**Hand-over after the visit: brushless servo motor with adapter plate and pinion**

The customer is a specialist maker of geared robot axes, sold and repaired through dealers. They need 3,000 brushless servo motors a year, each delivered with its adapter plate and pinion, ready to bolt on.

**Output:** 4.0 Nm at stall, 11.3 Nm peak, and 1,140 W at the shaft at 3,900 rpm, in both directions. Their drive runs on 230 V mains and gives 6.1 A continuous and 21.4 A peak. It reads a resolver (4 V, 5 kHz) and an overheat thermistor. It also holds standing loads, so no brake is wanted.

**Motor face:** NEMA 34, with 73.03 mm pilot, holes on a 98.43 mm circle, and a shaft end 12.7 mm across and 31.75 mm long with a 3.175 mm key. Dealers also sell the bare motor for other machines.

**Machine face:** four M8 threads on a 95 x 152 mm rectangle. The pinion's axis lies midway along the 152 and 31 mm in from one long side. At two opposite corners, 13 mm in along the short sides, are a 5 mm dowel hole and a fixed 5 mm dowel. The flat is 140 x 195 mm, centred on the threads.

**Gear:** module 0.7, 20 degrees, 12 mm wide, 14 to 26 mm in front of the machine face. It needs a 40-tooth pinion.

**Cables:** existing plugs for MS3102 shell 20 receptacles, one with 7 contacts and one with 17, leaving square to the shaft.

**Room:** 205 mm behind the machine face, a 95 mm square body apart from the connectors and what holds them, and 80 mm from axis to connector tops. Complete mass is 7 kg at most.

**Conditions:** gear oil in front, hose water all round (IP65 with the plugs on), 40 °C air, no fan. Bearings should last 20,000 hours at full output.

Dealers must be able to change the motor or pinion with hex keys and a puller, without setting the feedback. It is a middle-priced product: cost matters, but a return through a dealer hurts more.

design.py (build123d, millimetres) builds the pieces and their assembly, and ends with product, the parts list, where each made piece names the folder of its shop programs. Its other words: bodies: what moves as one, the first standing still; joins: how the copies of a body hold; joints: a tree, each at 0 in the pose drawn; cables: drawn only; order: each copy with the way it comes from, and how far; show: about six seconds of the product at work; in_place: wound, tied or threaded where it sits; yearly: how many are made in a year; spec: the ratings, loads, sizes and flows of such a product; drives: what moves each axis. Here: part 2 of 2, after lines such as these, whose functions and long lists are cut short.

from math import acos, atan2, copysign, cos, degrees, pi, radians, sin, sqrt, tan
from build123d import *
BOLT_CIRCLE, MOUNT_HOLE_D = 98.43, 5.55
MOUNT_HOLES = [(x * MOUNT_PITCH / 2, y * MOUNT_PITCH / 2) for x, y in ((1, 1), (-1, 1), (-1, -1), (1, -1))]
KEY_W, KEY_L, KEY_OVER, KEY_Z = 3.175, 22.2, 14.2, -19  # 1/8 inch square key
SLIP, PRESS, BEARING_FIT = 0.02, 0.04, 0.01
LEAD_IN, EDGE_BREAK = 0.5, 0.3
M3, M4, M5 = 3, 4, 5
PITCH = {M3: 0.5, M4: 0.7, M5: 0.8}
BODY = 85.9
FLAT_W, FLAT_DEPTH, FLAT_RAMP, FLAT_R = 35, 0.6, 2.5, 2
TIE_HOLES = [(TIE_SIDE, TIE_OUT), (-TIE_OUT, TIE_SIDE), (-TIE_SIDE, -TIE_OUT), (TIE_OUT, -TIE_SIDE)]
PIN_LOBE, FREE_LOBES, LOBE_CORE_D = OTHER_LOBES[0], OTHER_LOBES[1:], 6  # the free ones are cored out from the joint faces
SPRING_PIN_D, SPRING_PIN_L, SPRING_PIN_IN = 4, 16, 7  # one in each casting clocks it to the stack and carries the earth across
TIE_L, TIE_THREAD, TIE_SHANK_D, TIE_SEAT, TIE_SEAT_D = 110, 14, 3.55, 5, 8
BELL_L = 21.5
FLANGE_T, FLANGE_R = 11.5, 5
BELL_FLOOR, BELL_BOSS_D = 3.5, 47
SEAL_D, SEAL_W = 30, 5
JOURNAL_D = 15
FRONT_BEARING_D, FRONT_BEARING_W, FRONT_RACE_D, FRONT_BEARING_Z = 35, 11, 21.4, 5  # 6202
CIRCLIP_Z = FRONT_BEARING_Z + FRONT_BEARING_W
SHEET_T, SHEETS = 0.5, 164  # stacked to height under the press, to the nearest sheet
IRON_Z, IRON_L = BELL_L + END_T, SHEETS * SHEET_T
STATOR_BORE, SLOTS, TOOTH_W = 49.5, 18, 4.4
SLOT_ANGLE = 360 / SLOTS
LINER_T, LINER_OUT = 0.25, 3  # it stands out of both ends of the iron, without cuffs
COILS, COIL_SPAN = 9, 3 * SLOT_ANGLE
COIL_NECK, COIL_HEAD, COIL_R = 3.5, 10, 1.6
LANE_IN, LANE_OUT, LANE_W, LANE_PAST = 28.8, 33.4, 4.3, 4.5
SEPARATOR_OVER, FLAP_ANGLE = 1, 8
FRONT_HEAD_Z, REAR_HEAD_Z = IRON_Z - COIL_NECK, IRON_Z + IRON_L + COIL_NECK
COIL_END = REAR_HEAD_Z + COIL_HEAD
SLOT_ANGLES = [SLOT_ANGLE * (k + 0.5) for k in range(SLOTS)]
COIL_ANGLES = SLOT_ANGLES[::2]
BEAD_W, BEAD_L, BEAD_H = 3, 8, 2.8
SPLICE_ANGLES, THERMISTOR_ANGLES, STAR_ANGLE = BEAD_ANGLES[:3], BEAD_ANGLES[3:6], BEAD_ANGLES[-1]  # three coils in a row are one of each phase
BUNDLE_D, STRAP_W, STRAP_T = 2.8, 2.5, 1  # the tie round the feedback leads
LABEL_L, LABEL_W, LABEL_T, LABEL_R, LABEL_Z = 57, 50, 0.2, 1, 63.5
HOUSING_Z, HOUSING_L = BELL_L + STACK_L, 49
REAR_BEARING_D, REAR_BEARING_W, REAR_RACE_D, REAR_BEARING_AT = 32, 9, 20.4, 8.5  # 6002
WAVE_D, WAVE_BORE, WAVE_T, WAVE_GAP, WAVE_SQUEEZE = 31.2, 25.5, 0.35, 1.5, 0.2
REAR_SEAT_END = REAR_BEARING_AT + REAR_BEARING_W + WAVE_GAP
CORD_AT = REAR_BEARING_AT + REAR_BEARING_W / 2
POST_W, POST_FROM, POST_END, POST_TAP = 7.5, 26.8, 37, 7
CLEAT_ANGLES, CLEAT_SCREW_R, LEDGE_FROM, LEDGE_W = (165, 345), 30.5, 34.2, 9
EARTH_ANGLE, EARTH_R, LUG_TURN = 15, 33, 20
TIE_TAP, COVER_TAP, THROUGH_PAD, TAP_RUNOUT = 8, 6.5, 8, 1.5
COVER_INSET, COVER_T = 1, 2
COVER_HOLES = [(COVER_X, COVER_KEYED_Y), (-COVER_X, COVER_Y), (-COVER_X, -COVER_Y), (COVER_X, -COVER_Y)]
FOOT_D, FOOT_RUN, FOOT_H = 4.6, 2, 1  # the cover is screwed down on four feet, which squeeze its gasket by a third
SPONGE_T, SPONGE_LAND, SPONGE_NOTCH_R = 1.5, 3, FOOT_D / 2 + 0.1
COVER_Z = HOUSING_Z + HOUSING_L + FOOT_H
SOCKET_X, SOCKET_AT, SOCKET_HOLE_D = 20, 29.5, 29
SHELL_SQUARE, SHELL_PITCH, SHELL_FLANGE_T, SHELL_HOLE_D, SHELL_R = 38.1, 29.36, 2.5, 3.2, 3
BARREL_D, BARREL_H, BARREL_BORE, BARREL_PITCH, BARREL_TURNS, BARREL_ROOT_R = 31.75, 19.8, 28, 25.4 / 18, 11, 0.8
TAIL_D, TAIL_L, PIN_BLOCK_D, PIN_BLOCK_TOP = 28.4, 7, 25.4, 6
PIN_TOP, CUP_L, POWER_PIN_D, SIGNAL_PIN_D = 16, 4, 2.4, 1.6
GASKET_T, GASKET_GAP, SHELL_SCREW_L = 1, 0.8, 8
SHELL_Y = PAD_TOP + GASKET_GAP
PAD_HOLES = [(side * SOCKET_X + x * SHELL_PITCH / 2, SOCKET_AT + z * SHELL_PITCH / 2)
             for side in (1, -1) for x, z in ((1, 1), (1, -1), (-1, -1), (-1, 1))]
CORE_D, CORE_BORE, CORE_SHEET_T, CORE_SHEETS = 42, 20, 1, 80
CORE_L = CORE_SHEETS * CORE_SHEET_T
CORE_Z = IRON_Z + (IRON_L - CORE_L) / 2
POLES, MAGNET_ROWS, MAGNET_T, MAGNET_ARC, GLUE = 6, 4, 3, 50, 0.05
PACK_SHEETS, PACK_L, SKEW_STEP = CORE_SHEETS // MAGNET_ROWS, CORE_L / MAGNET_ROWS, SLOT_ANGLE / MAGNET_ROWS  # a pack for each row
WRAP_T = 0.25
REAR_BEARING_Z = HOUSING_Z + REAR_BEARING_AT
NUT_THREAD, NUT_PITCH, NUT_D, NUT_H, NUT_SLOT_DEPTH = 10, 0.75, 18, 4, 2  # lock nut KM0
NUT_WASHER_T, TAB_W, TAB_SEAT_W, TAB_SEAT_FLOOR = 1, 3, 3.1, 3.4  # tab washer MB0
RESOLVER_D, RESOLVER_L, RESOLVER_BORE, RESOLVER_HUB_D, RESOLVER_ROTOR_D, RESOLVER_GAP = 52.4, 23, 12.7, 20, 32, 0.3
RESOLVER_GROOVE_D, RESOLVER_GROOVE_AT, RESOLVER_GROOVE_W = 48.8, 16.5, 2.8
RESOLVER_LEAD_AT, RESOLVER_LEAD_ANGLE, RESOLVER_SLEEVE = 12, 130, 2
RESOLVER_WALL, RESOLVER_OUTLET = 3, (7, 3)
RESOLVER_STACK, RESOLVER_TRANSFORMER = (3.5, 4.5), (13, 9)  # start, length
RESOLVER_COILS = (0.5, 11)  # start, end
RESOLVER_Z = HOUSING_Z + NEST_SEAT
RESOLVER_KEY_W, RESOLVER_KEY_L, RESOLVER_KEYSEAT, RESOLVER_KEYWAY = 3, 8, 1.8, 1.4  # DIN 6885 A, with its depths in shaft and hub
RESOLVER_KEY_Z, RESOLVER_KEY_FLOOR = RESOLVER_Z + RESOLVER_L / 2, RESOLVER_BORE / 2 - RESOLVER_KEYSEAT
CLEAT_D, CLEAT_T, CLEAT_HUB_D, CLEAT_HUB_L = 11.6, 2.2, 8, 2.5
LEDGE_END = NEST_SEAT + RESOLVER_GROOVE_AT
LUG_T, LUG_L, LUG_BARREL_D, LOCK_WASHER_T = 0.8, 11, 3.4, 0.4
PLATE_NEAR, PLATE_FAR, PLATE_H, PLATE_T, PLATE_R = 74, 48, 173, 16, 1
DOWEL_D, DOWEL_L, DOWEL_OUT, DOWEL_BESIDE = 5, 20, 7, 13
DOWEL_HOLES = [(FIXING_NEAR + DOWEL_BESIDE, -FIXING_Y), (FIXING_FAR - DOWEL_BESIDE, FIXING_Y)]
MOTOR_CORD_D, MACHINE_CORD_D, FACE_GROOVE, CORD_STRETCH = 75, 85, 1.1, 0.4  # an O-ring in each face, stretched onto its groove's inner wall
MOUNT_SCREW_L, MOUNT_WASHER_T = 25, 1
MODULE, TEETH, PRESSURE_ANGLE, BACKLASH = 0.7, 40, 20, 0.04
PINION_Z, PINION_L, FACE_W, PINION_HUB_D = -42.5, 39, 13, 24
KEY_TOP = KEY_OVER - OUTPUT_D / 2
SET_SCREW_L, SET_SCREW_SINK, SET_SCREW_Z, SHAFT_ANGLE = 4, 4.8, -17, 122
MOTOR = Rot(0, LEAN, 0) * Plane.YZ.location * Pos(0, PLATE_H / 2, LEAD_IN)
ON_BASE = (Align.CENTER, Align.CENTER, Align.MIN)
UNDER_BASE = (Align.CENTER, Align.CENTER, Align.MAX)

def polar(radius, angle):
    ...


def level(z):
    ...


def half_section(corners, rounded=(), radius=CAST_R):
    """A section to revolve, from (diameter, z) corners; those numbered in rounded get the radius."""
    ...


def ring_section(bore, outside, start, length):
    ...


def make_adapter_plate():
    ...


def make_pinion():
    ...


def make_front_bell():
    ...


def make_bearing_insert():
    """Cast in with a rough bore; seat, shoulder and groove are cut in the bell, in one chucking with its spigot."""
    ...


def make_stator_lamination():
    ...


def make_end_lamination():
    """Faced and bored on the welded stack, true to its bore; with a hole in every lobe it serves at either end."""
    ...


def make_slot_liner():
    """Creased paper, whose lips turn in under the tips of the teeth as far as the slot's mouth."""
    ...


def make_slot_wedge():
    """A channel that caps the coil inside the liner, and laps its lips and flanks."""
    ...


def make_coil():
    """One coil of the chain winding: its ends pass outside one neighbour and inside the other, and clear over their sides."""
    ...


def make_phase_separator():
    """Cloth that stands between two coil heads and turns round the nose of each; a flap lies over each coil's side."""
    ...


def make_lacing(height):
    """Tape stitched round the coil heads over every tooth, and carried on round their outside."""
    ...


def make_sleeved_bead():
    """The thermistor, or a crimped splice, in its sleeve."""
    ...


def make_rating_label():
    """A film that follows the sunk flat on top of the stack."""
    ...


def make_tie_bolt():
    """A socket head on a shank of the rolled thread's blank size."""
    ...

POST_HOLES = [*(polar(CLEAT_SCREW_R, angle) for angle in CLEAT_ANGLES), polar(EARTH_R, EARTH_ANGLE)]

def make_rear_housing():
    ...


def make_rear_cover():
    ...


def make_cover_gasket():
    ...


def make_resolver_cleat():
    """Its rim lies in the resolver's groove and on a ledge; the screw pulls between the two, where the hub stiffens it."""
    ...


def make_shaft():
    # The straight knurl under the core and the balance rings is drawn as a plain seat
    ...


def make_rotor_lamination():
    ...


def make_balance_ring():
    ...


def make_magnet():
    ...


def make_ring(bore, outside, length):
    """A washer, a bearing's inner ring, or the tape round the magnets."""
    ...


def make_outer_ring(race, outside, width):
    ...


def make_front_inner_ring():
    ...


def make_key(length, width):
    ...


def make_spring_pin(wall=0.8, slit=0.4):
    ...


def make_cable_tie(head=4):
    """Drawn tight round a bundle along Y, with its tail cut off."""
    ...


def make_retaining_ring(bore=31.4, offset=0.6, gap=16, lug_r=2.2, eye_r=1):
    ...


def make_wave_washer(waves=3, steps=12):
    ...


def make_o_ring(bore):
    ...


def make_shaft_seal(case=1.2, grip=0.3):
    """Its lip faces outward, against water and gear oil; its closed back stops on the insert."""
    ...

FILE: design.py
def make_resolver_stator():
    """A grooved ring round the wound stack and the outer half of the rotary transformer."""
    bore, inside = RESOLVER_ROTOR_D + 2 * RESOLVER_GAP, RESOLVER_D - 2 * RESOLVER_WALL
    start, end = RESOLVER_COILS
    with BuildPart() as stator:
        revolve(ring_section(inside, RESOLVER_D, 0, RESOLVER_L), Axis.Z)
        chamfer(stator.edges().filter_by(GeomType.CIRCLE), LEAD_IN)
        revolve(ring_section(RESOLVER_GROOVE_D, RESOLVER_D, RESOLVER_GROOVE_AT, RESOLVER_GROOVE_W), Axis.Z, mode=Mode.SUBTRACT)
        revolve(ring_section(bore, inside, *RESOLVER_STACK), Axis.Z)
        revolve(half_section([(bore + 2, start), (inside - 4, start), (inside - 4, end), (bore + 2, end)], rounded=range(4)), Axis.Z)
        revolve(ring_section(bore, inside, *RESOLVER_TRANSFORMER), Axis.Z)
        with BuildSketch(Plane.YZ.offset(RESOLVER_D / 2 + RESOLVER_SLEEVE)):
            with Locations((0, RESOLVER_LEAD_AT)):
                SlotOverall(*RESOLVER_OUTLET, rotation=90)
        extrude(amount=-RESOLVER_WALL)
    return stator.part


def make_resolver_rotor():
    start, end = RESOLVER_COILS
    with BuildPart() as rotor:
        revolve(ring_section(RESOLVER_BORE, RESOLVER_HUB_D, 0, RESOLVER_L), Axis.Z)
        chamfer(rotor.edges().filter_by(GeomType.CIRCLE).group_by(SortBy.RADIUS)[0], EDGE_BREAK)
        revolve(ring_section(RESOLVER_HUB_D, RESOLVER_ROTOR_D, *RESOLVER_STACK), Axis.Z)
        revolve(half_section([(RESOLVER_HUB_D, start), (RESOLVER_ROTOR_D - 1, start), (RESOLVER_ROTOR_D - 1, end),
                              (RESOLVER_HUB_D, end)], rounded=(1, 2)), Axis.Z)
        revolve(ring_section(RESOLVER_HUB_D, RESOLVER_ROTOR_D, *RESOLVER_TRANSFORMER), Axis.Z)
        Box(RESOLVER_BORE / 2 + RESOLVER_KEYWAY, RESOLVER_KEY_W + SLIP, RESOLVER_L,
            align=(Align.MIN, Align.CENTER, Align.MIN), mode=Mode.SUBTRACT)
    return rotor.part


POWER_PINS = [(0, 0), *(polar(7, 60 * k) for k in range(6))]  # layout 20-15, evenly spaced
SIGNAL_PINS = [(0, 0), *(polar(4.7, 45 + 90 * k) for k in range(4)), *(polar(9.3, 30 * k) for k in range(12))]  # layout 20-29, evenly spaced


def shell_flange():
    with BuildSketch() as flange:
        RectangleRounded(SHELL_SQUARE, SHELL_SQUARE, SHELL_R)
        Circle(TAIL_D / 2, mode=Mode.SUBTRACT)
        with GridLocations(SHELL_PITCH, SHELL_PITCH, 2, 2):
            Circle(SHELL_HOLE_D / 2, mode=Mode.SUBTRACT)
    return flange.sketch


def make_receptacle_shell(key_w=2, key_h=1.2):
    top, root = SHELL_FLANGE_T + BARREL_H, BARREL_D - 1.1 * BARREL_PITCH
    first = top - (BARREL_TURNS + 0.7) * BARREL_PITCH
    crests = [(d, first + (k + share) * BARREL_PITCH) for k in range(BARREL_TURNS)
              for d, share in ((root, 0), (BARREL_D, 0.42), (BARREL_D, 0.58))]  # the thread as rings
    with BuildPart() as shell:
        extrude(shell_flange(), SHELL_FLANGE_T)
        revolve(half_section([(PIN_BLOCK_D, -TAIL_L), (TAIL_D, -TAIL_L), (TAIL_D, 0), (BARREL_D, 0),
                              (BARREL_D, first - LEAD_IN), *crests, (root, first + BARREL_TURNS * BARREL_PITCH),
                              (root, top), (BARREL_BORE, top), (BARREL_BORE, PIN_BLOCK_TOP),
                              (PIN_BLOCK_D, PIN_BLOCK_TOP)]), Axis.Z)
        on_flange = shell.edges().filter_by(GeomType.CIRCLE).filter_by_position(Axis.Z, SHELL_FLANGE_T / 2, SHELL_FLANGE_T + LEAD_IN)
        fillet(on_flange.sort_by(SortBy.RADIUS)[-1], BARREL_ROOT_R)
        with Locations((0, BARREL_BORE / 2 - key_h, PIN_BLOCK_TOP)):
            Box(key_w, 1.5 * key_h, top - PIN_BLOCK_TOP - key_w, align=(Align.CENTER, Align.MIN, Align.MIN))
    return shell.part


def make_receptacle_insert(pins, d):
    with BuildPart() as insert:
        with BuildSketch(level(-TAIL_L)):
            Circle(PIN_BLOCK_D / 2)
            with Locations(*pins):
                Circle(d / 2, mode=Mode.SUBTRACT)
        extrude(amount=TAIL_L + PIN_BLOCK_TOP)
    return insert.part


def make_pin(d):
    with BuildPart() as pin:
        with Locations((0, 0, PIN_TOP)):
            Cylinder(d / 2, PIN_TOP + TAIL_L + CUP_L, align=UNDER_BASE)
        chamfer(pin.edges().sort_by(Axis.Z)[-1], d / 4)
    return pin.part


def make_receptacle_gasket():
    with BuildPart() as gasket:
        extrude(shell_flange(), GASKET_T)
    return gasket.part


def make_earth_lug(eye_d=6, barrel_l=5):
    with BuildPart() as lug:
        with BuildSketch():
            Circle(eye_d / 2)
            Rectangle(LUG_BARREL_D, LUG_L, align=(Align.CENTER, Align.MIN))
            Circle(SHELL_HOLE_D / 2, mode=Mode.SUBTRACT)
        extrude(amount=LUG_T)
        with BuildSketch(Plane.XZ.offset(-LUG_L)):
            RectangleRounded(LUG_BARREL_D, LUG_BARREL_D, 1.2, align=(Align.CENTER, Align.MIN))
        extrude(amount=barrel_l)
    return lug.part


CAP_HEADS = {M3: (5.5, 2.5), M4: (7, 3), M5: (8.5, 4)}  # ISO 4762: head, key
SOCKET_DEPTH = 0.55  # of the head's height


def make_cap_screw(d, length):
    head, key = CAP_HEADS[d]
    with BuildPart() as screw:
        Cylinder(head / 2, d, align=ON_BASE)
        Cylinder(d / 2, length, align=UNDER_BASE)
        rims = screw.edges().filter_by(GeomType.CIRCLE).sort_by(Axis.Z)
        chamfer([rims[0], rims[-1]], d / 10)
        with BuildSketch(level(d)):
            RegularPolygon(key / 2, 6, major_radius=False)
        extrude(amount=-SOCKET_DEPTH * d, mode=Mode.SUBTRACT)
    return screw.part


def make_pan_screw(length, head=5.6, height=2.4):
    with BuildPart() as screw:
        Cylinder(head / 2, height, align=ON_BASE)
        fillet(screw.edges().sort_by(Axis.Z)[-1], height / 2)
        Cylinder(M3 / 2, length, align=UNDER_BASE)
        with BuildSketch(level(height)):
            Rectangle(M3, M3 / 5)
            Rectangle(M3 / 5, M3)
        extrude(amount=-0.6 * height, mode=Mode.SUBTRACT)
    return screw.part


def make_set_screw():
    with BuildPart() as screw:
        Cylinder(M4 / 2, SET_SCREW_L, align=UNDER_BASE)
        chamfer(screw.edges().sort_by(Axis.Z)[0], LEAD_IN)
        with BuildSketch():
            RegularPolygon(M4 / 4, 6, major_radius=False)
        extrude(amount=-0.4 * SET_SCREW_L, mode=Mode.SUBTRACT)
    return screw.part


def make_resolver_nut():
    with BuildPart() as nut:
        revolve(ring_section(NUT_THREAD, NUT_D, 0, NUT_H), Axis.Z)
        chamfer(nut.edges().filter_by(GeomType.CIRCLE).group_by(SortBy.RADIUS)[-1], LEAD_IN)
        with PolarLocations(NUT_D / 2, 4):
            Box(2 * NUT_SLOT_DEPTH, TAB_SEAT_W, NUT_H, align=ON_BASE, mode=Mode.SUBTRACT)
    return nut.part


def make_tab_washer():
    """Its inner tab lies in the shaft's slot, and an outer one is bent into a slot of the nut."""
    with BuildPart() as washer:
        with BuildSketch():
            Circle(NUT_D / 2)
            Circle(NUT_THREAD / 2 + 0.1, mode=Mode.SUBTRACT)
            with Locations((TAB_SEAT_FLOOR + 0.1, 0)):
                Rectangle(TAB_W, TAB_W, align=(Align.MIN, Align.CENTER))
            with PolarLocations(NUT_D / 2, 8, 40, 320):
                Rectangle(TAB_W, TAB_W)
        extrude(amount=NUT_WASHER_T)
        with Locations((NUT_D / 2, 0)):
            Box(NUT_WASHER_T, TAB_W, NUT_H, align=(Align.MAX, Align.CENTER, Align.MIN))
    return washer.part


def make_dowel():
    with BuildPart() as dowel:
        Cylinder(DOWEL_D / 2, DOWEL_L, align=ON_BASE)
        chamfer(dowel.edges().filter_by(GeomType.CIRCLE), LEAD_IN)
    return dowel.part


# ---------------------------------------------------------------- places

def on_axis(z, angle=0):
    return MOTOR * Pos(0, 0, z) * Rot(0, 0, angle)


def on_shaft(z, angle=0):
    return on_axis(z, SHAFT_ANGLE + angle)


def on_pack(row, z, angle=0):
    """On a pack of the rotor's core, counted from the collar; each is pressed on one step of the skew further round."""
    return on_shaft(CORE_Z + CORE_L - (row + 1) * PACK_L + z, angle + (row - (MAGNET_ROWS - 1) / 2) * SKEW_STEP)


def upright(x, y, z):
    return MOTOR * Pos(x, y, z) * Rot(-90, 0, 0)


def point(x, y, z):
    return list((MOTOR * Pos(x, y, z)).position)


def way(x, y, z):
    return list(((MOTOR * Pos(x, y, z)).position - MOTOR.position).normalized())


SOCKET_Z = HOUSING_Z + SOCKET_AT
POWER, FEEDBACK = upright(SOCKET_X, SHELL_Y, SOCKET_Z), upright(-SOCKET_X, SHELL_Y, SOCKET_Z)
CUP_Y = SHELL_Y - TAIL_L - CUP_L
GASKET_SQUEEZE = (GASKET_T - GASKET_GAP) / 2
PHASE_LEAD, COIL_TAIL, SIGNAL_LEAD = 1.8, 1.5, 0.7  # 16 AWG PTFE, sleeved magnet wire, 28 AWG PTFE
TAIL_RISE = (SEPARATOR_OVER + BEAD_H) / 2  # over the separators and under the lacing
BUNDLE = Rot(0, 0, THERMISTOR_ANGLES[0]) * Pos(LANE_OUT + 1, -14, COIL_END + 6)  # the tie stands in line with the first thermistor
STRANDS = [(0, 0), *(polar((BUNDLE_D - SIGNAL_LEAD) / 2 - 0.2, 360 / 7 * k) for k in range(7))]


def lead(d, colour, *stations):
    return {"d": d, "finish": f"{colour} plastic", "through": [["frame", point(*at), way(*to)] for at, to in stations]}


def cup(side, pin):
    """Down out of a pin's solder cup."""
    return (side * SOCKET_X + pin[0], CUP_Y, SOCKET_Z - pin[1]), (0, -1, 0)


def over_coils(radius, angle, height=0, round_by=0, rise=-1):
    """A station on or above the rear coil ends."""
    return (*polar(radius, angle), COIL_END + height), (*polar(round_by, angle + 90), rise)


def at_bead(lane, angle, end, sense, offset=0):
    """A station at one end (1 or -1) of a splice or the thermistor, heading round in that sense."""
    at = Rot(0, 0, angle) * Pos(lane + offset, end * BEAD_L / 2, COIL_END + BEAD_H / 2)
    return tuple(at.position), (*polar(sense, angle + 90), 0)


def in_bundle(strand, turn=0, radius=6):
    """A station of one lead in the tie, or so many degrees before or after it on the bight that the bundle makes."""
    x, z = STRANDS[strand]
    place = BUNDLE * Pos(0, 0, radius) * Rot(turn, 0, 0) * Pos(x, 0, z - radius)
    return tuple(place.position), tuple(place.y_axis.direction)


def phase_leads(colour, pin, angle, sense):
    """From a power pin into its splice, and on from the splice to the start of the phase's first coil."""
    return [lead(PHASE_LEAD, colour, cup(1, POWER_PINS[pin]), over_coils(LANE_OUT, angle - 17 * sense, 5.5, sense, -1.5),
                 at_bead(LANE_OUT, angle, -sense, sense)),
            lead(COIL_TAIL, "yellow", at_bead(LANE_OUT, angle, sense, sense), over_coils(LANE_OUT, angle + 12 * sense, 0, sense))]


def jumper(angle):
    """From the end of one coil to the start of the next of its phase, under three stitches of the lacing."""
    start, step = angle + COIL_SPAN, (LANE_OUT - LANE_IN) / 3
    stitches = [over_coils(LANE_IN + k * step, start + (k + 0.5) * SLOT_ANGLE, TAIL_RISE, 1, 0) for k in range(3)]
    return lead(COIL_TAIL, "yellow", over_coils(LANE_IN, start - 6, 0, 1, 0.8), *stitches, over_coils(LANE_OUT, start + COIL_SPAN, 0, 1, -2))


def star_tail(start, sense, offset, *between):
    """From the end of a phase into the star splice."""
    return lead(COIL_TAIL, "yellow", over_coils(LANE_IN + offset, start, 0, sense, 0.8),
                *(over_coils(LANE_IN + offset, angle, TAIL_RISE, sense, 0) for angle in between),
                at_bead(LANE_IN, STAR_ANGLE, -sense, sense, offset))


def earth_lead(pin):
    (x, y), (u, v) = POST_HOLES[-1], polar(1, 90 + LUG_TURN)
    barrel = (x + LUG_L * u, y + LUG_L * v, HOUSING_Z + POST_END + LUG_BARREL_D / 2)
    return lead(PHASE_LEAD, "green", cup(1, pin), (barrel, (-u, -v, 0)))


def resolver_lead(k, colour, pin):
    outlet = polar(RESOLVER_D / 2 + RESOLVER_SLEEVE, RESOLVER_LEAD_ANGLE)
    return lead(SIGNAL_LEAD, colour, cup(-1, SIGNAL_PINS[pin]), *(in_bundle(k, turn) for turn in (-90, 0, 90)),
                ((*outlet, RESOLVER_Z + RESOLVER_LEAD_AT + k - 2.5), (*polar(-1, RESOLVER_LEAD_ANGLE), 0)))


def thermistor_lead(strand, pin, angle, stitches=()):
    """To the first or last thermistor; on its way it can lie on stitches of the lacing."""
    return lead(SIGNAL_LEAD, "blue", cup(-1, SIGNAL_PINS[pin]), in_bundle(strand, -90), in_bundle(strand),
                *(over_coils(LANE_OUT, stitch, BEAD_H + 1, 1, 0) for stitch in stitches),
                at_bead(LANE_OUT, angle, -1, 1, -0.5))


def thermistor_link(angle):
    """From one thermistor to the next, under the stitch between them."""
    return lead(SIGNAL_LEAD, "blue", at_bead(LANE_OUT, angle, 1, 1, 1),
                over_coils(LANE_OUT + 1, angle + SLOT_ANGLE, TAIL_RISE, 1, 0),
                at_bead(LANE_OUT, angle + 2 * SLOT_ANGLE, -1, 1, 1))


if __name__ == "__main__":
    stator_sheet, end_sheet, rotor_sheet = make_stator_lamination(), make_end_lamination(), make_rotor_lamination()
    liner, wedge, coil, separator = make_slot_liner(), make_slot_wedge(), make_coil(), make_phase_separator()
    spring_pin = make_spring_pin()
    magnet, balance_ring, cleat, bead = make_magnet(), make_balance_ring(), make_resolver_cleat(), make_sleeved_bead()
    shell, shell_gasket = make_receptacle_shell(), make_receptacle_gasket()
    power_pin, signal_pin = make_pin(POWER_PIN_D), make_pin(SIGNAL_PIN_D)
    tie_bolt, mount_screw = make_tie_bolt(), make_cap_screw(M5, MOUNT_SCREW_L)
    cleat_screw, shell_screw, cover_screw = make_cap_screw(M3, 10), make_cap_screw(M3, SHELL_SCREW_L), make_pan_screw(8)
    mount_washer, lock_washer = make_ring(5.3, 10, MOUNT_WASHER_T), make_ring(3.2, 6, LOCK_WASHER_T)
    magnet_d = CORE_D + 2 * MAGNET_T
    cleat_places = [on_axis(HOUSING_Z + LEDGE_END, angle) * Pos(CLEAT_SCREW_R, 0, 0) for angle in CLEAT_ANGLES]
    earth_place = on_axis(HOUSING_Z + POST_END) * Pos(*POST_HOLES[-1]) * Rot(0, 0, LUG_TURN)
    washer_places = [*(place * Pos(0, 0, CLEAT_T) for place in cleat_places), earth_place * Pos(0, 0, LUG_T)]

    assembly = Compound(children=[
        on_axis(0) * make_front_bell(),  # Front bell-1
        on_axis(BELL_FLOOR) * make_bearing_insert(),  # Bearing insert-1
        on_axis(FRONT_BEARING_Z) * make_outer_ring(FRONT_RACE_D, FRONT_BEARING_D, FRONT_BEARING_W),  # Front bearing outer-1
        on_shaft(FRONT_BEARING_Z) * make_front_inner_ring(),  # Front bearing inner-1
        on_axis(CIRCLIP_Z) * make_retaining_ring(),  # Retaining ring-1
        on_axis(BELL_FLOOR - SEAL_W) * make_shaft_seal(),  # Shaft seal-1
        on_axis(IRON_Z) * Rot(180, 0, 0) * end_sheet,  # End lamination-1
        on_axis(IRON_Z + IRON_L) * end_sheet,  # End lamination-2
        *[on_axis(IRON_Z + k * SHEET_T) * stator_sheet for k in range(SHEETS)],  # Stator lamination
        *[MOTOR * Pos(*PIN_LOBE, z) * spring_pin for z in (BELL_L - SPRING_PIN_IN, HOUSING_Z + SPRING_PIN_IN - SPRING_PIN_L)],  # Spring pin
        *[on_axis(IRON_Z - LINER_OUT, angle) * liner for angle in SLOT_ANGLES],  # Slot liner
        *[on_axis(IRON_Z - LINER_OUT, angle) * wedge for angle in SLOT_ANGLES],  # Slot wedge
        *[on_axis(IRON_Z, angle) * coil for angle in COIL_ANGLES],  # Stator coil
        *[on_axis(FRONT_HEAD_Z, angle + COIL_SPAN) * Rot(180, 0, 0) * separator for angle in COIL_ANGLES],  # Phase separator
        *[on_axis(REAR_HEAD_Z, angle) * separator for angle in COIL_ANGLES],  # Phase separator
        *[on_axis(COIL_END, angle) * Pos(LANE_OUT, 0, 0) * bead for angle in THERMISTOR_ANGLES],  # Thermistor
        on_axis(COIL_END, STAR_ANGLE) * Pos(LANE_IN, 0, 0) * bead,  # Star splice-1
        *[on_axis(COIL_END, angle) * Pos(LANE_OUT, 0, 0) * bead for angle in SPLICE_ANGLES],  # Lead splice
        on_axis(FRONT_HEAD_Z) * Rot(180, 0, 0) * make_lacing(COIL_HEAD),  # Front lacing-1
        on_axis(REAR_HEAD_Z) * make_lacing(COIL_HEAD + BEAD_H),  # Rear lacing-1
        MOTOR * BUNDLE * make_cable_tie(),  # Cable tie-1
        on_shaft(0) * make_shaft(),  # Shaft-1
        on_shaft(CORE_Z + CORE_L) * balance_ring,  # Balance ring-1
        on_shaft(CORE_Z) * Rot(180, 0, 0) * balance_ring,  # Balance ring-2
        *[on_pack(row, PACK_L - (k + 1) * CORE_SHEET_T) * rotor_sheet for row in range(MAGNET_ROWS) for k in range(PACK_SHEETS)],  # Rotor lamination
        *[on_pack(row, PACK_L / 2, 360 / POLES * pole) * magnet for row in range(MAGNET_ROWS) for pole in range(POLES)],  # Rotor magnet
        on_shaft(CORE_Z) * make_ring(magnet_d, magnet_d + 2 * WRAP_T, CORE_L),  # Magnet wrap-1
        on_axis(HOUSING_Z) * make_rear_housing(),  # Rear housing-1
        on_axis(REAR_BEARING_Z) * make_outer_ring(REAR_RACE_D, REAR_BEARING_D, REAR_BEARING_W),  # Rear bearing outer-1
        on_shaft(REAR_BEARING_Z) * make_ring(JOURNAL_D, REAR_RACE_D, REAR_BEARING_W),  # Rear bearing inner-1
        on_axis(HOUSING_Z + REAR_SEAT_END - WAVE_GAP / 2) * make_wave_washer(),  # Wave washer-1
        on_axis(HOUSING_Z + CORD_AT) * make_o_ring(REAR_BEARING_D),  # Bearing O-ring-1
        *[MOTOR * Pos(x, y, TIE_SEAT) * Rot(180, 0, 0) * tie_bolt for x, y in TIE_HOLES],  # Tie bolt
        on_shaft(RESOLVER_KEY_Z) * Pos(RESOLVER_KEY_FLOOR, 0, 0) * make_key(RESOLVER_KEY_L, RESOLVER_KEY_W),  # Resolver key-1
        on_shaft(RESOLVER_Z) * make_resolver_rotor(),  # Resolver rotor-1
        on_axis(RESOLVER_Z, RESOLVER_LEAD_ANGLE) * make_resolver_stator(),  # Resolver stator-1
        on_shaft(RESOLVER_Z + RESOLVER_L) * make_tab_washer(),  # Tab washer-1
        on_shaft(RESOLVER_Z + RESOLVER_L + NUT_WASHER_T) * make_resolver_nut(),  # Resolver nut-1
        *[place * cleat for place in cleat_places],  # Resolver cleat
        *[place * lock_washer for place in washer_places],  # Lock washer
        *[place * Pos(0, 0, CLEAT_T + LOCK_WASHER_T) * cleat_screw for place in cleat_places],  # Cleat screw
        earth_place * make_earth_lug(),  # Earth lug-1
        earth_place * Pos(0, 0, LUG_T + LOCK_WASHER_T) * make_pan_screw(6),  # Earth screw-1
        *[place * Pos(0, 0, GASKET_SQUEEZE - GASKET_T) * shell_gasket for place in (POWER, FEEDBACK)],  # Receptacle gasket
        POWER * shell,  # Power receptacle-1
        POWER * make_receptacle_insert(POWER_PINS, POWER_PIN_D),  # Power insulator-1
        *[POWER * Pos(*pin) * power_pin for pin in POWER_PINS],  # Power contact
        FEEDBACK * shell,  # Feedback receptacle-1
        FEEDBACK * make_receptacle_insert(SIGNAL_PINS, SIGNAL_PIN_D),  # Feedback insulator-1
        *[FEEDBACK * Pos(*pin) * signal_pin for pin in SIGNAL_PINS],  # Feedback contact
        *[upright(x, SHELL_Y + SHELL_FLANGE_T, HOUSING_Z + z) * shell_screw for x, z in PAD_HOLES],  # Receptacle screw
        on_axis(COVER_Z - (FOOT_H + SPONGE_T) / 2) * make_cover_gasket(),  # Cover gasket-1
        on_axis(COVER_Z) * make_rear_cover(),  # Rear cover-1
        *[MOTOR * Pos(x, y, COVER_Z + COVER_T) * cover_screw for x, y in COVER_HOLES],  # Cover screw
        MOTOR * Pos(0, BODY / 2 - FLAT_DEPTH, LABEL_Z) * make_rating_label(),  # Rating label-1
        on_axis(-PLATE_T) * make_adapter_plate(),  # Adapter plate-1
        on_axis(-FACE_GROOVE / 2) * make_o_ring(MOTOR_CORD_D),  # Motor O-ring-1
        on_axis(FACE_GROOVE / 2 - PLATE_T) * make_o_ring(MACHINE_CORD_D),  # Machine O-ring-1
        MOTOR * Pos(*DOWEL_HOLES[0], -PLATE_T - DOWEL_OUT) * make_dowel(),  # Dowel-1
        *[MOTOR * Pos(x, y, FLANGE_T) * mount_washer for x, y in MOUNT_HOLES],  # Mounting washer
        *[MOTOR * Pos(x, y, FLANGE_T + MOUNT_WASHER_T) * mount_screw for x, y in MOUNT_HOLES],  # Mounting screw
        on_shaft(KEY_Z) * Pos(KEY_TOP - KEY_W, 0, 0) * make_key(KEY_L, KEY_W),  # Key-1
        on_shaft(PINION_Z) * make_pinion(),  # Pinion-1
        on_shaft(SET_SCREW_Z) * Pos(KEY_TOP + SET_SCREW_L, 0, 0) * Rot(0, 90, 0) * make_set_screw(),  # Set screw-1
    ])


# ---------------------------------------------------------------- the product

def copies(name, count):
    return [f"{name}-{k + 1}" for k in range(count)]


def made(folder, material, finish, **more):
    return {"folder": folder, "material": material, "finish": finish, **more}


def bought(name, material, finish, grams, **more):
    return {"bought": name, "material": material, "finish": finish, "grams": grams, **more}


def put(names, side, travel):
    return {"put": [names] if isinstance(names, str) else names, "from": side, "travel": travel}


FRONT, REAR, ABOVE, KEY_SIDE = way(0, 0, -1), way(0, 0, 1), way(0, 1, 0), way(*polar(1, SHAFT_ANGLE), 0)
BLACK, OLIVE = "#1b1a19 paint", "#1f1e17 paint"
LACE, SPLICE = "aramid lacing tape 1.5 x 0.3", "insulated crimp splice, 25 A"
RESOLVER = "frameless brushless resolver, size 21, one speed, 4 V 5 kHz, ratio 0.5"
POWER_SOCKET = "connector MS3102E20-15P, 7 pins, 500 V 23 A"
FEEDBACK_SOCKET = "connector MS3102E20-29P, 17 pins"
STACK = ["End lamination-1", *copies("Stator lamination", SHEETS), "End lamination-2"]
LINERS, WEDGES, WINDING = copies("Slot liner", SLOTS), copies("Slot wedge", SLOTS), copies("Stator coil", COILS)
SEPARATORS, SPLICES = copies("Phase separator", 2 * COILS), copies("Lead splice", len(SPLICE_ANGLES))
THERMISTORS = copies("Thermistor", len(THERMISTOR_ANGLES))
CORE, MAGNETS = copies("Rotor lamination", CORE_SHEETS), copies("Rotor magnet", POLES * MAGNET_ROWS)
STALL_TORQUE, PEAK_TORQUE, RATED_RPM = 4.0, 11.3, 3900
TOOTH_FORCE = round(2000 * PEAK_TORQUE / (MODULE * TEETH) / cos(radians(PRESSURE_ANGLE)))

product = {
    "name": "Brushless servo motor, NEMA 34, with adapter plate and pinion",
    "yearly": 3000,
    "pieces": {
        "Front bell": made("front_bell", "aluminium A380", BLACK),
        "Bearing insert": made("bearing_insert", "mild steel S235", "steel"),
        "Rear housing": made("rear_housing", "aluminium A380", BLACK, threads=[
            {"male": False, "d": M4, "pitch": PITCH[M4], "from": [x, y, 0], "to": [x, y, TIE_TAP]} for x, y in TIE_HOLES]),
        "Rear cover": made("rear_cover", "aluminium A380", BLACK),
        "Cover gasket": made("cover_gasket", "foam", "black rubber"),
        # The stator's strip is bought with an insulating coat on both faces
        "Stator lamination": made("stator_lamination", "electrical steel M400-50A", BLACK),
        "Rotor lamination": made("rotor_lamination", "steel DC01", "steel"),
        "End lamination": made("end_lamination", "steel DC01", BLACK),
        "Slot liner": made("slot_liner", "PPSU", "#e9e2cf plastic", flexible=True),
        "Slot wedge": made("slot_wedge", "PPSU", "#e9e2cf plastic", flexible=True),
        "Rating label": made("rating_label", "PET", "#d6c39a plastic"),
        # The shaft is nitrided before its last grinding
        "Shaft": made("shaft", "alloy steel 42CrMo4", "steel"),
        "Balance ring": made("balance_ring", "brass C360", "brass"),
        "Resolver cleat": made("resolver_cleat", "free-cutting steel 11SMnPb30", "zinc steel"),
        "Tie bolt": made("tie_bolt", "bolt steel 23MnB4", "blackened steel", threads=[
            {"male": True, "d": M4, "pitch": PITCH[M4], "from": [0, 0, TIE_THREAD - TIE_L], "to": [0, 0, -TIE_L]}]),
        "Adapter plate": made("adapter_plate", "aluminium 6061-T6", "#2a2021 anodised"),
        "Pinion": made("pinion", "alloy steel 42CrMo4", "steel"),
        # Only the wire and the tapes are bought: the maker winds the coils, each drawn as one solid
        # A phase has 0.58 ohm cold and 0.89 at 155 C: 99 W in all at 6.1 A, and a rise of 96 K at 0.97 K/W.
        "Stator coil": bought("enamelled copper wire 1.0, class H, 31 turns", "copper", "copper", 62),
        "Phase separator": bought("glass cloth tape 16 x 0.25", "fabric", "white plastic", 0.15),
        "Front lacing": bought(LACE, "fabric", "white plastic", 0.7),
        "Rear lacing": bought(LACE, "fabric", "white plastic", 0.8),
        "Thermistor": bought("PTC thermistor 155 C, sleeved", "silicone", "blue plastic", 0.3),
        "Star splice": bought(SPLICE, "copper", "white plastic", 0.5),
        "Lead splice": bought(SPLICE, "copper", "white plastic", 0.5),

        "Cable tie": bought("cable tie 2.5 x 100, ETFE, 170 C", "PTFE", "blue plastic", 0.2),
        "Spring pin": bought("slotted spring pin ISO 8752 4 x 16", "spring steel", "steel", 1),  # 4.4 across when free
        # All magnets are alike when glued on; the finished rotor is magnetised, north and south in turn.
        "Rotor magnet": bought("NdFeB arc magnet N35UH, R24 x R21 x 19.5, 50 degrees", "NdFeB", "nickel", 8.5),
        "Magnet wrap": bought("resin glass banding tape 0.25", "fabric", "#c9b777 plastic", 6),
        # Both bearings are shielded and greased for life (2Z, C3), and drawn as two plain rings
        "Front bearing outer": {"bought": "BEARING 6202"},
        "Front bearing inner": {"bought": "BEARING 6202"},
        "Rear bearing outer": {"bought": "BEARING 6002"},
        "Rear bearing inner": {"bought": "BEARING 6002"},
        "Retaining ring": bought("internal circlip DIN 472 35 x 1.5", "spring steel", "blackened steel", 3.4, flexible=True),
        # Pressed from 3 to 1.5 it gives about 70 N; it is drawn near its fitted height
        "Wave washer": bought("wave spring washer for a 32 bore, free height 3", "spring steel", "blackened steel", 0.7, flexible=True),
        "Bearing O-ring": {"bought": "ORING 32x1.5", "material": "rubber FKM"},
        "Shaft seal": bought("radial shaft seal 15 x 30 x 5, FKM", "rubber FKM", "black rubber", 4),
        "Resolver stator": bought(RESOLVER, "steel", "steel", 140),
        "Resolver rotor": bought(RESOLVER, "steel", "steel", 80),
        "Power receptacle": bought(POWER_SOCKET, "aluminium", OLIVE, 19),
        "Power insulator": bought(POWER_SOCKET, "rubber CR", "black rubber", 8),
        "Power contact": bought(POWER_SOCKET, "brass", "silver", 1.1),
        "Feedback receptacle": bought(FEEDBACK_SOCKET, "aluminium", OLIVE, 19),
        "Feedback insulator": bought(FEEDBACK_SOCKET, "rubber CR", "black rubber", 8),
        "Feedback contact": bought(FEEDBACK_SOCKET, "brass", "silver", 0.5),
        "Receptacle gasket": bought("flange gasket MS52000 for shell 20", "rubber CR", "black rubber", 1),
        "Earth lug": bought("ring terminal M3, 16 AWG, tinned", "copper", "tin", 0.7),
        "Key": bought("parallel key 1/8 x 1/8 x 7/8 inch, round ends", "steel", "steel", 1.7),
        "Resolver key": bought("parallel key DIN 6885 A 3 x 3 x 8", "steel", "steel", 0.5),
        "Mounting screw": {"bought": "ISO4762 M5x25", "finish": "stainless steel"},
        "Mounting washer": {"bought": "ISO7089 M5", "finish": "stainless steel"},
        # Their holes go through the pad, so each has a seal under its head
        "Receptacle screw": bought("self-sealing socket cap screw M3 x 8, with silicone ring", "stainless steel", BLACK, 0.8, threads=[
            {"male": True, "d": M3, "pitch": PITCH[M3], "from": [0, 0, 0], "to": [0, 0, -SHELL_SCREW_L]}]),
        "Cleat screw": {"bought": "ISO4762 M3x10"},
        "Cover screw": {"bought": "ISO7045 M3x8", "finish": BLACK},
        "Earth screw": {"bought": "ISO7045 M3x6"},
        "Lock washer": bought("serrated lock washer DIN 6798 A 3.2", "spring steel", "zinc steel", 0.06),  # drawn flat
        "Tab washer": bought("tab lock washer DIN 5406 MB0", "steel", "steel", 1.3, set=True),
        "Resolver nut": bought("lock nut DIN 981 KM0, M10 x 0.75", "steel", "steel", 5, threads=[
            {"male": False, "d": NUT_THREAD, "pitch": NUT_PITCH, "from": [0, 0, 0], "to": [0, 0, NUT_H]}]),
        "Set screw": {"bought": "ISO4026 M4x4", "finish": "blackened steel"},
        "Dowel": {"bought": "ISO2338 5x20"},
        "Motor O-ring": {"bought": "ORING 75x1.5", "material": "rubber FKM"},
        "Machine O-ring": {"bought": "ORING 85x1.5", "material": "rubber FKM"},
    },
    "bodies": {
        "frame": ["Front bell-1"],
        "rotor": ["Shaft-1", *CORE, *MAGNETS, "Magnet wrap-1", *copies("Balance ring", 2), "Front bearing inner-1",
                  "Rear bearing inner-1", "Resolver key-1", "Resolver rotor-1", "Tab washer-1", "Resolver nut-1",
                  "Key-1", "Pinion-1", "Set screw-1"],
    },
    # Tie bolts, set screw, and cover, receptacle and mounting screws go in with medium thread locker, not listed
    "joins": [
        ["Front bell-1", "Bearing insert-1", "overmould"],
        ["Front bell-1", STACK[0], "glue"],
        ["Rear housing-1", STACK[-1], "glue"],
        ["Retaining ring-1", "Bearing insert-1", "snap"],
        ["Shaft seal-1", "Front bell-1", "press"],
        ["Rear bearing outer-1", "Bearing O-ring-1", "press"],  # a squeeze of 20%, under which the ring still slides
        # Four flush laser seams, without filler, run along the roots of the corner reliefs: they hold the stack and earth every sheet
        *[[a, b, "weld"] for a, b in zip(STACK, STACK[1:])],
        ["Spring pin-1", "Front bell-1", "press"],
        ["Spring pin-1", STACK[2], "press"],
        ["Spring pin-2", "Rear housing-1", "press"],
        ["Spring pin-2", STACK[-3], "press"],
        *[[name, STACK[len(STACK) // 2], "glue"] for name in LINERS],
        *[[name, WINDING[k // 2 - k % 2], "glue"] for k, name in enumerate(WEDGES)],
        *[[name, LINERS[2 * k], "glue"] for k, name in enumerate(WINDING)],
        *[[name, WINDING[k % COILS], "glue"] for k, name in enumerate(SEPARATORS)],
        *[[name, WINDING[k + 3], "glue"] for k, name in enumerate(THERMISTORS)],
        ["Star splice-1", WINDING[-2], "glue"],
        *[[name, WINDING[k], "glue"] for k, name in enumerate(SPLICES)],
        *[[name, WINDING[0], "tie"] for name in ("Front lacing-1", "Rear lacing-1")],
        ["Rating label-1", STACK[len(STACK) // 2], "glue"],
        *[[name, "Shaft-1", "press"] for name in (*CORE, *copies("Balance ring", 2), "Front bearing inner-1", "Rear bearing inner-1")],
        *[[name, CORE[int((k // POLES + 0.5) * PACK_SHEETS)], "glue"] for k, name in enumerate(MAGNETS)],
        *[["Magnet wrap-1", name, "glue"] for name in MAGNETS],
        ["Dowel-1", "Adapter plate-1", "press"],
        *[[name, "Adapter plate-1", "press"] for name in ("Motor O-ring-1", "Machine O-ring-1")],
    ],
    "joints": [{"name": "shaft", "type": "hinge", "on": "frame", "moves": "rotor", "at": point(0, 0, 0), "axis": FRONT}],
    "drives": [{"joint": "shaft", "by": [WINDING[0], MAGNETS[0]], "rated": STALL_TORQUE, "peak": PEAK_TORQUE,
                "speed": 6 * RATED_RPM, "brake": False}],
    # The drive, its fuses and its stop circuit stand in a cabinet of their own; the leads end at the two receptacles.
    # Phases U, V, W: inverter on 230 V mains (325 V bus), 6.1 A rms, 21.4 A rms at peak torque; power contacts, 16 AWG, to the coils.
    # Earth: power contact, 16 AWG green, to the lug on an unpainted post of the rear housing; on from there
    # through the rear spring pin and the seams to every sheet of the stack, and through the front pin to the bell.
    # Resolver: 4 V rms, 5 kHz, 50 mA from the drive, sine and cosine back to its converter; six leads, 28 AWG.
    # Thermistors: one on each phase, in series to the drive's overheat input, 2.5 V, 2 mA; two leads, 28 AWG. There is no brake and no fan.
    # The spare length of the resolver's leads is tied forward to the thermistors', away from the resolver's rotor and nut.
    # The stiff power leads have 30 to spare, so that their receptacle lifts out for soldering; drawn on the short way
    "cables": [
        *phase_leads("red", 1, SPLICE_ANGLES[0], -1),
        *phase_leads("white", 3, SPLICE_ANGLES[1], -1),
        *phase_leads("black", 4, SPLICE_ANGLES[2], 1),
        earth_lead(POWER_PINS[6]),
        *[jumper(angle) for angle in COIL_ANGLES[:6]],
        star_tail(STAR_ANGLE - 36, 1, -0.8, STAR_ANGLE - SLOT_ANGLE),
        star_tail(STAR_ANGLE - 16, 1, 0.8),
        star_tail(STAR_ANGLE + 32, -1, 0, STAR_ANGLE + SLOT_ANGLE),
        *[resolver_lead(k, colour, pin) for k, (colour, pin) in
          enumerate([("orange", 2), ("white", 11), ("red", 3), ("black", 12), ("yellow", 13), ("blue", 14)])],
        thermistor_lead(6, 4, THERMISTOR_ANGLES[0]),
        *[thermistor_link(angle) for angle in THERMISTOR_ANGLES[:-1]],
        thermistor_lead(7, 0, THERMISTOR_ANGLES[-1], [THERMISTOR_ANGLES[0] + k * SLOT_ANGLE for k in range(4)]),
    ],
    "order": [
        {"group": "stator", "steps": [
            {"put": STACK[:1]},
            *[put(name, REAR, 5) for name in STACK[1:]],
            # Before the paper goes in, the stack is pressed on a mandrel and welded; both ends are then faced and bored from its bore.
            put(LINERS, REAR, 95),
            # The coils are wound on a former and drawn in through the slots' mouths, each with its wedges in one stroke
            put(WEDGES, REAR, 95),
            *[{"put": [name], "in_place": "wound"} for name in WINDING],
            *[{"put": [name], "in_place": "threaded"} for name in SEPARATORS],
            put([*THERMISTORS, "Star splice-1", *SPLICES], REAR, 10),
            {"put": ["Front lacing-1", "Rear lacing-1"], "in_place": "tied"},
        ]},
        {"group": "rotor", "steps": [
            {"put": ["Shaft-1"]},
            *[put(name, FRONT, 150) for name in ("Balance ring-1", *CORE, "Balance ring-2")],
            *[put(name, way(*polar(1, SHAFT_ANGLE + 360 / POLES * k), 0), 20) for k, name in enumerate(MAGNETS)],
            {"put": ["Magnet wrap-1"], "in_place": "wound"},
            put(["Rear bearing inner-1", "Rear bearing outer-1"], REAR, 55),
            put("Resolver key-1", KEY_SIDE, 15),
        ]},
        {"group": "rear end", "steps": [
            {"put": ["Rear housing-1"]},
            put("Spring pin-2", FRONT, 15),
            put("Wave washer-1", FRONT, 30),
            put("Bearing O-ring-1", FRONT, 25),
        ]},
        {"put": ["Bearing insert-1"]},
        put("Front bell-1", FRONT, 30),  # cast round the insert
        put("Spring pin-1", REAR, 15),
        put(["Front bearing inner-1", "Front bearing outer-1"], REAR, 30),
        put("Retaining ring-1", REAR, 20),
        put("@rotor", REAR, 65),
        put("@stator", REAR, 160),
        put("@rear end", REAR, 65),
        put(copies("Tie bolt", 4), FRONT, 125),
        put(["Resolver rotor-1", "Resolver stator-1"], REAR, 40),
        put("Tab washer-1", REAR, 15),
        put("Resolver nut-1", REAR, 15),
        *[{"put": [name], "path": [[10.5 * v for v in way(*polar(1, angle - 90), 0)], [25 * v for v in REAR]]}
          for name, angle in zip(copies("Resolver cleat", 2), CLEAT_ANGLES)],
        put("Earth lug-1", REAR, 25),
        put(copies("Lock washer", 3), REAR, 25),
        put(copies("Cleat screw", 2), REAR, 30),  # tightened once the resolver is turned to electrical zero
        put("Earth screw-1", REAR, 30),
        put(copies("Receptacle gasket", 2), ABOVE, 10),
        put(["Power receptacle-1", "Power insulator-1", *copies("Power contact", len(POWER_PINS))], ABOVE, 20),
        put(["Feedback receptacle-1", "Feedback insulator-1", *copies("Feedback contact", len(SIGNAL_PINS))], ABOVE, 20),
        put(copies("Receptacle screw", 8), ABOVE, 35),
        {"put": ["Cable tie-1"], "in_place": "tied"},
        put("Cover gasket-1", REAR, 15),
        put("Rear cover-1", REAR, 20),
        put(copies("Cover screw", 4), REAR, 20),
        put("Shaft seal-1", FRONT, 45),
        put("Rating label-1", ABOVE, 35),
        put("Key-1", KEY_SIDE, 60),
        put("Pinion-1", FRONT, 40),
        put("Set screw-1", KEY_SIDE, 60),
        {"group": "plate", "steps": [{"put": ["Adapter plate-1"]}, put("Dowel-1", FRONT, 20),
                                     put("Motor O-ring-1", REAR, 10), put("Machine O-ring-1", FRONT, 10)]},
        put("@plate", FRONT, 50),
        *[{"put": [f"{name}-{k + 1}"], "path": [[30 * v for v in REAR], [40 * v for v in way(x, y, 0)]]}
          for k, (x, y) in enumerate(MOUNT_HOLES) for name in ("Mounting washer", "Mounting screw")],
    ],
    "show": [{"move": {"shaft": 90}, "seconds": 1}, {"move": {"shaft": 180}, "seconds": 1},
             {"move": {"shaft": -180}, "seconds": 1.5}, {"move": {"shaft": 720}, "seconds": 2.5, "steady": True}],
    "spec": {
        "grams": 5850,
        "volts": 230, "watts": 1140, "ip": 65,  # the watts are those at the shaft, and the IP number holds with the plugs on
        "mates": [["Front bell-1", "NEMA 34"], ["Front bell-1", f"PCD {BOLT_CIRCLE}"]],
        "loads": [{"joint": "shaft", "newton_metres": PEAK_TORQUE},
                  {"on": "Pinion-1", "newtons": TOOTH_FORCE, "way": way(0, -1, 0), "at": point(0, 0, PINION_Z + FACE_W / 2)}],
    },
}
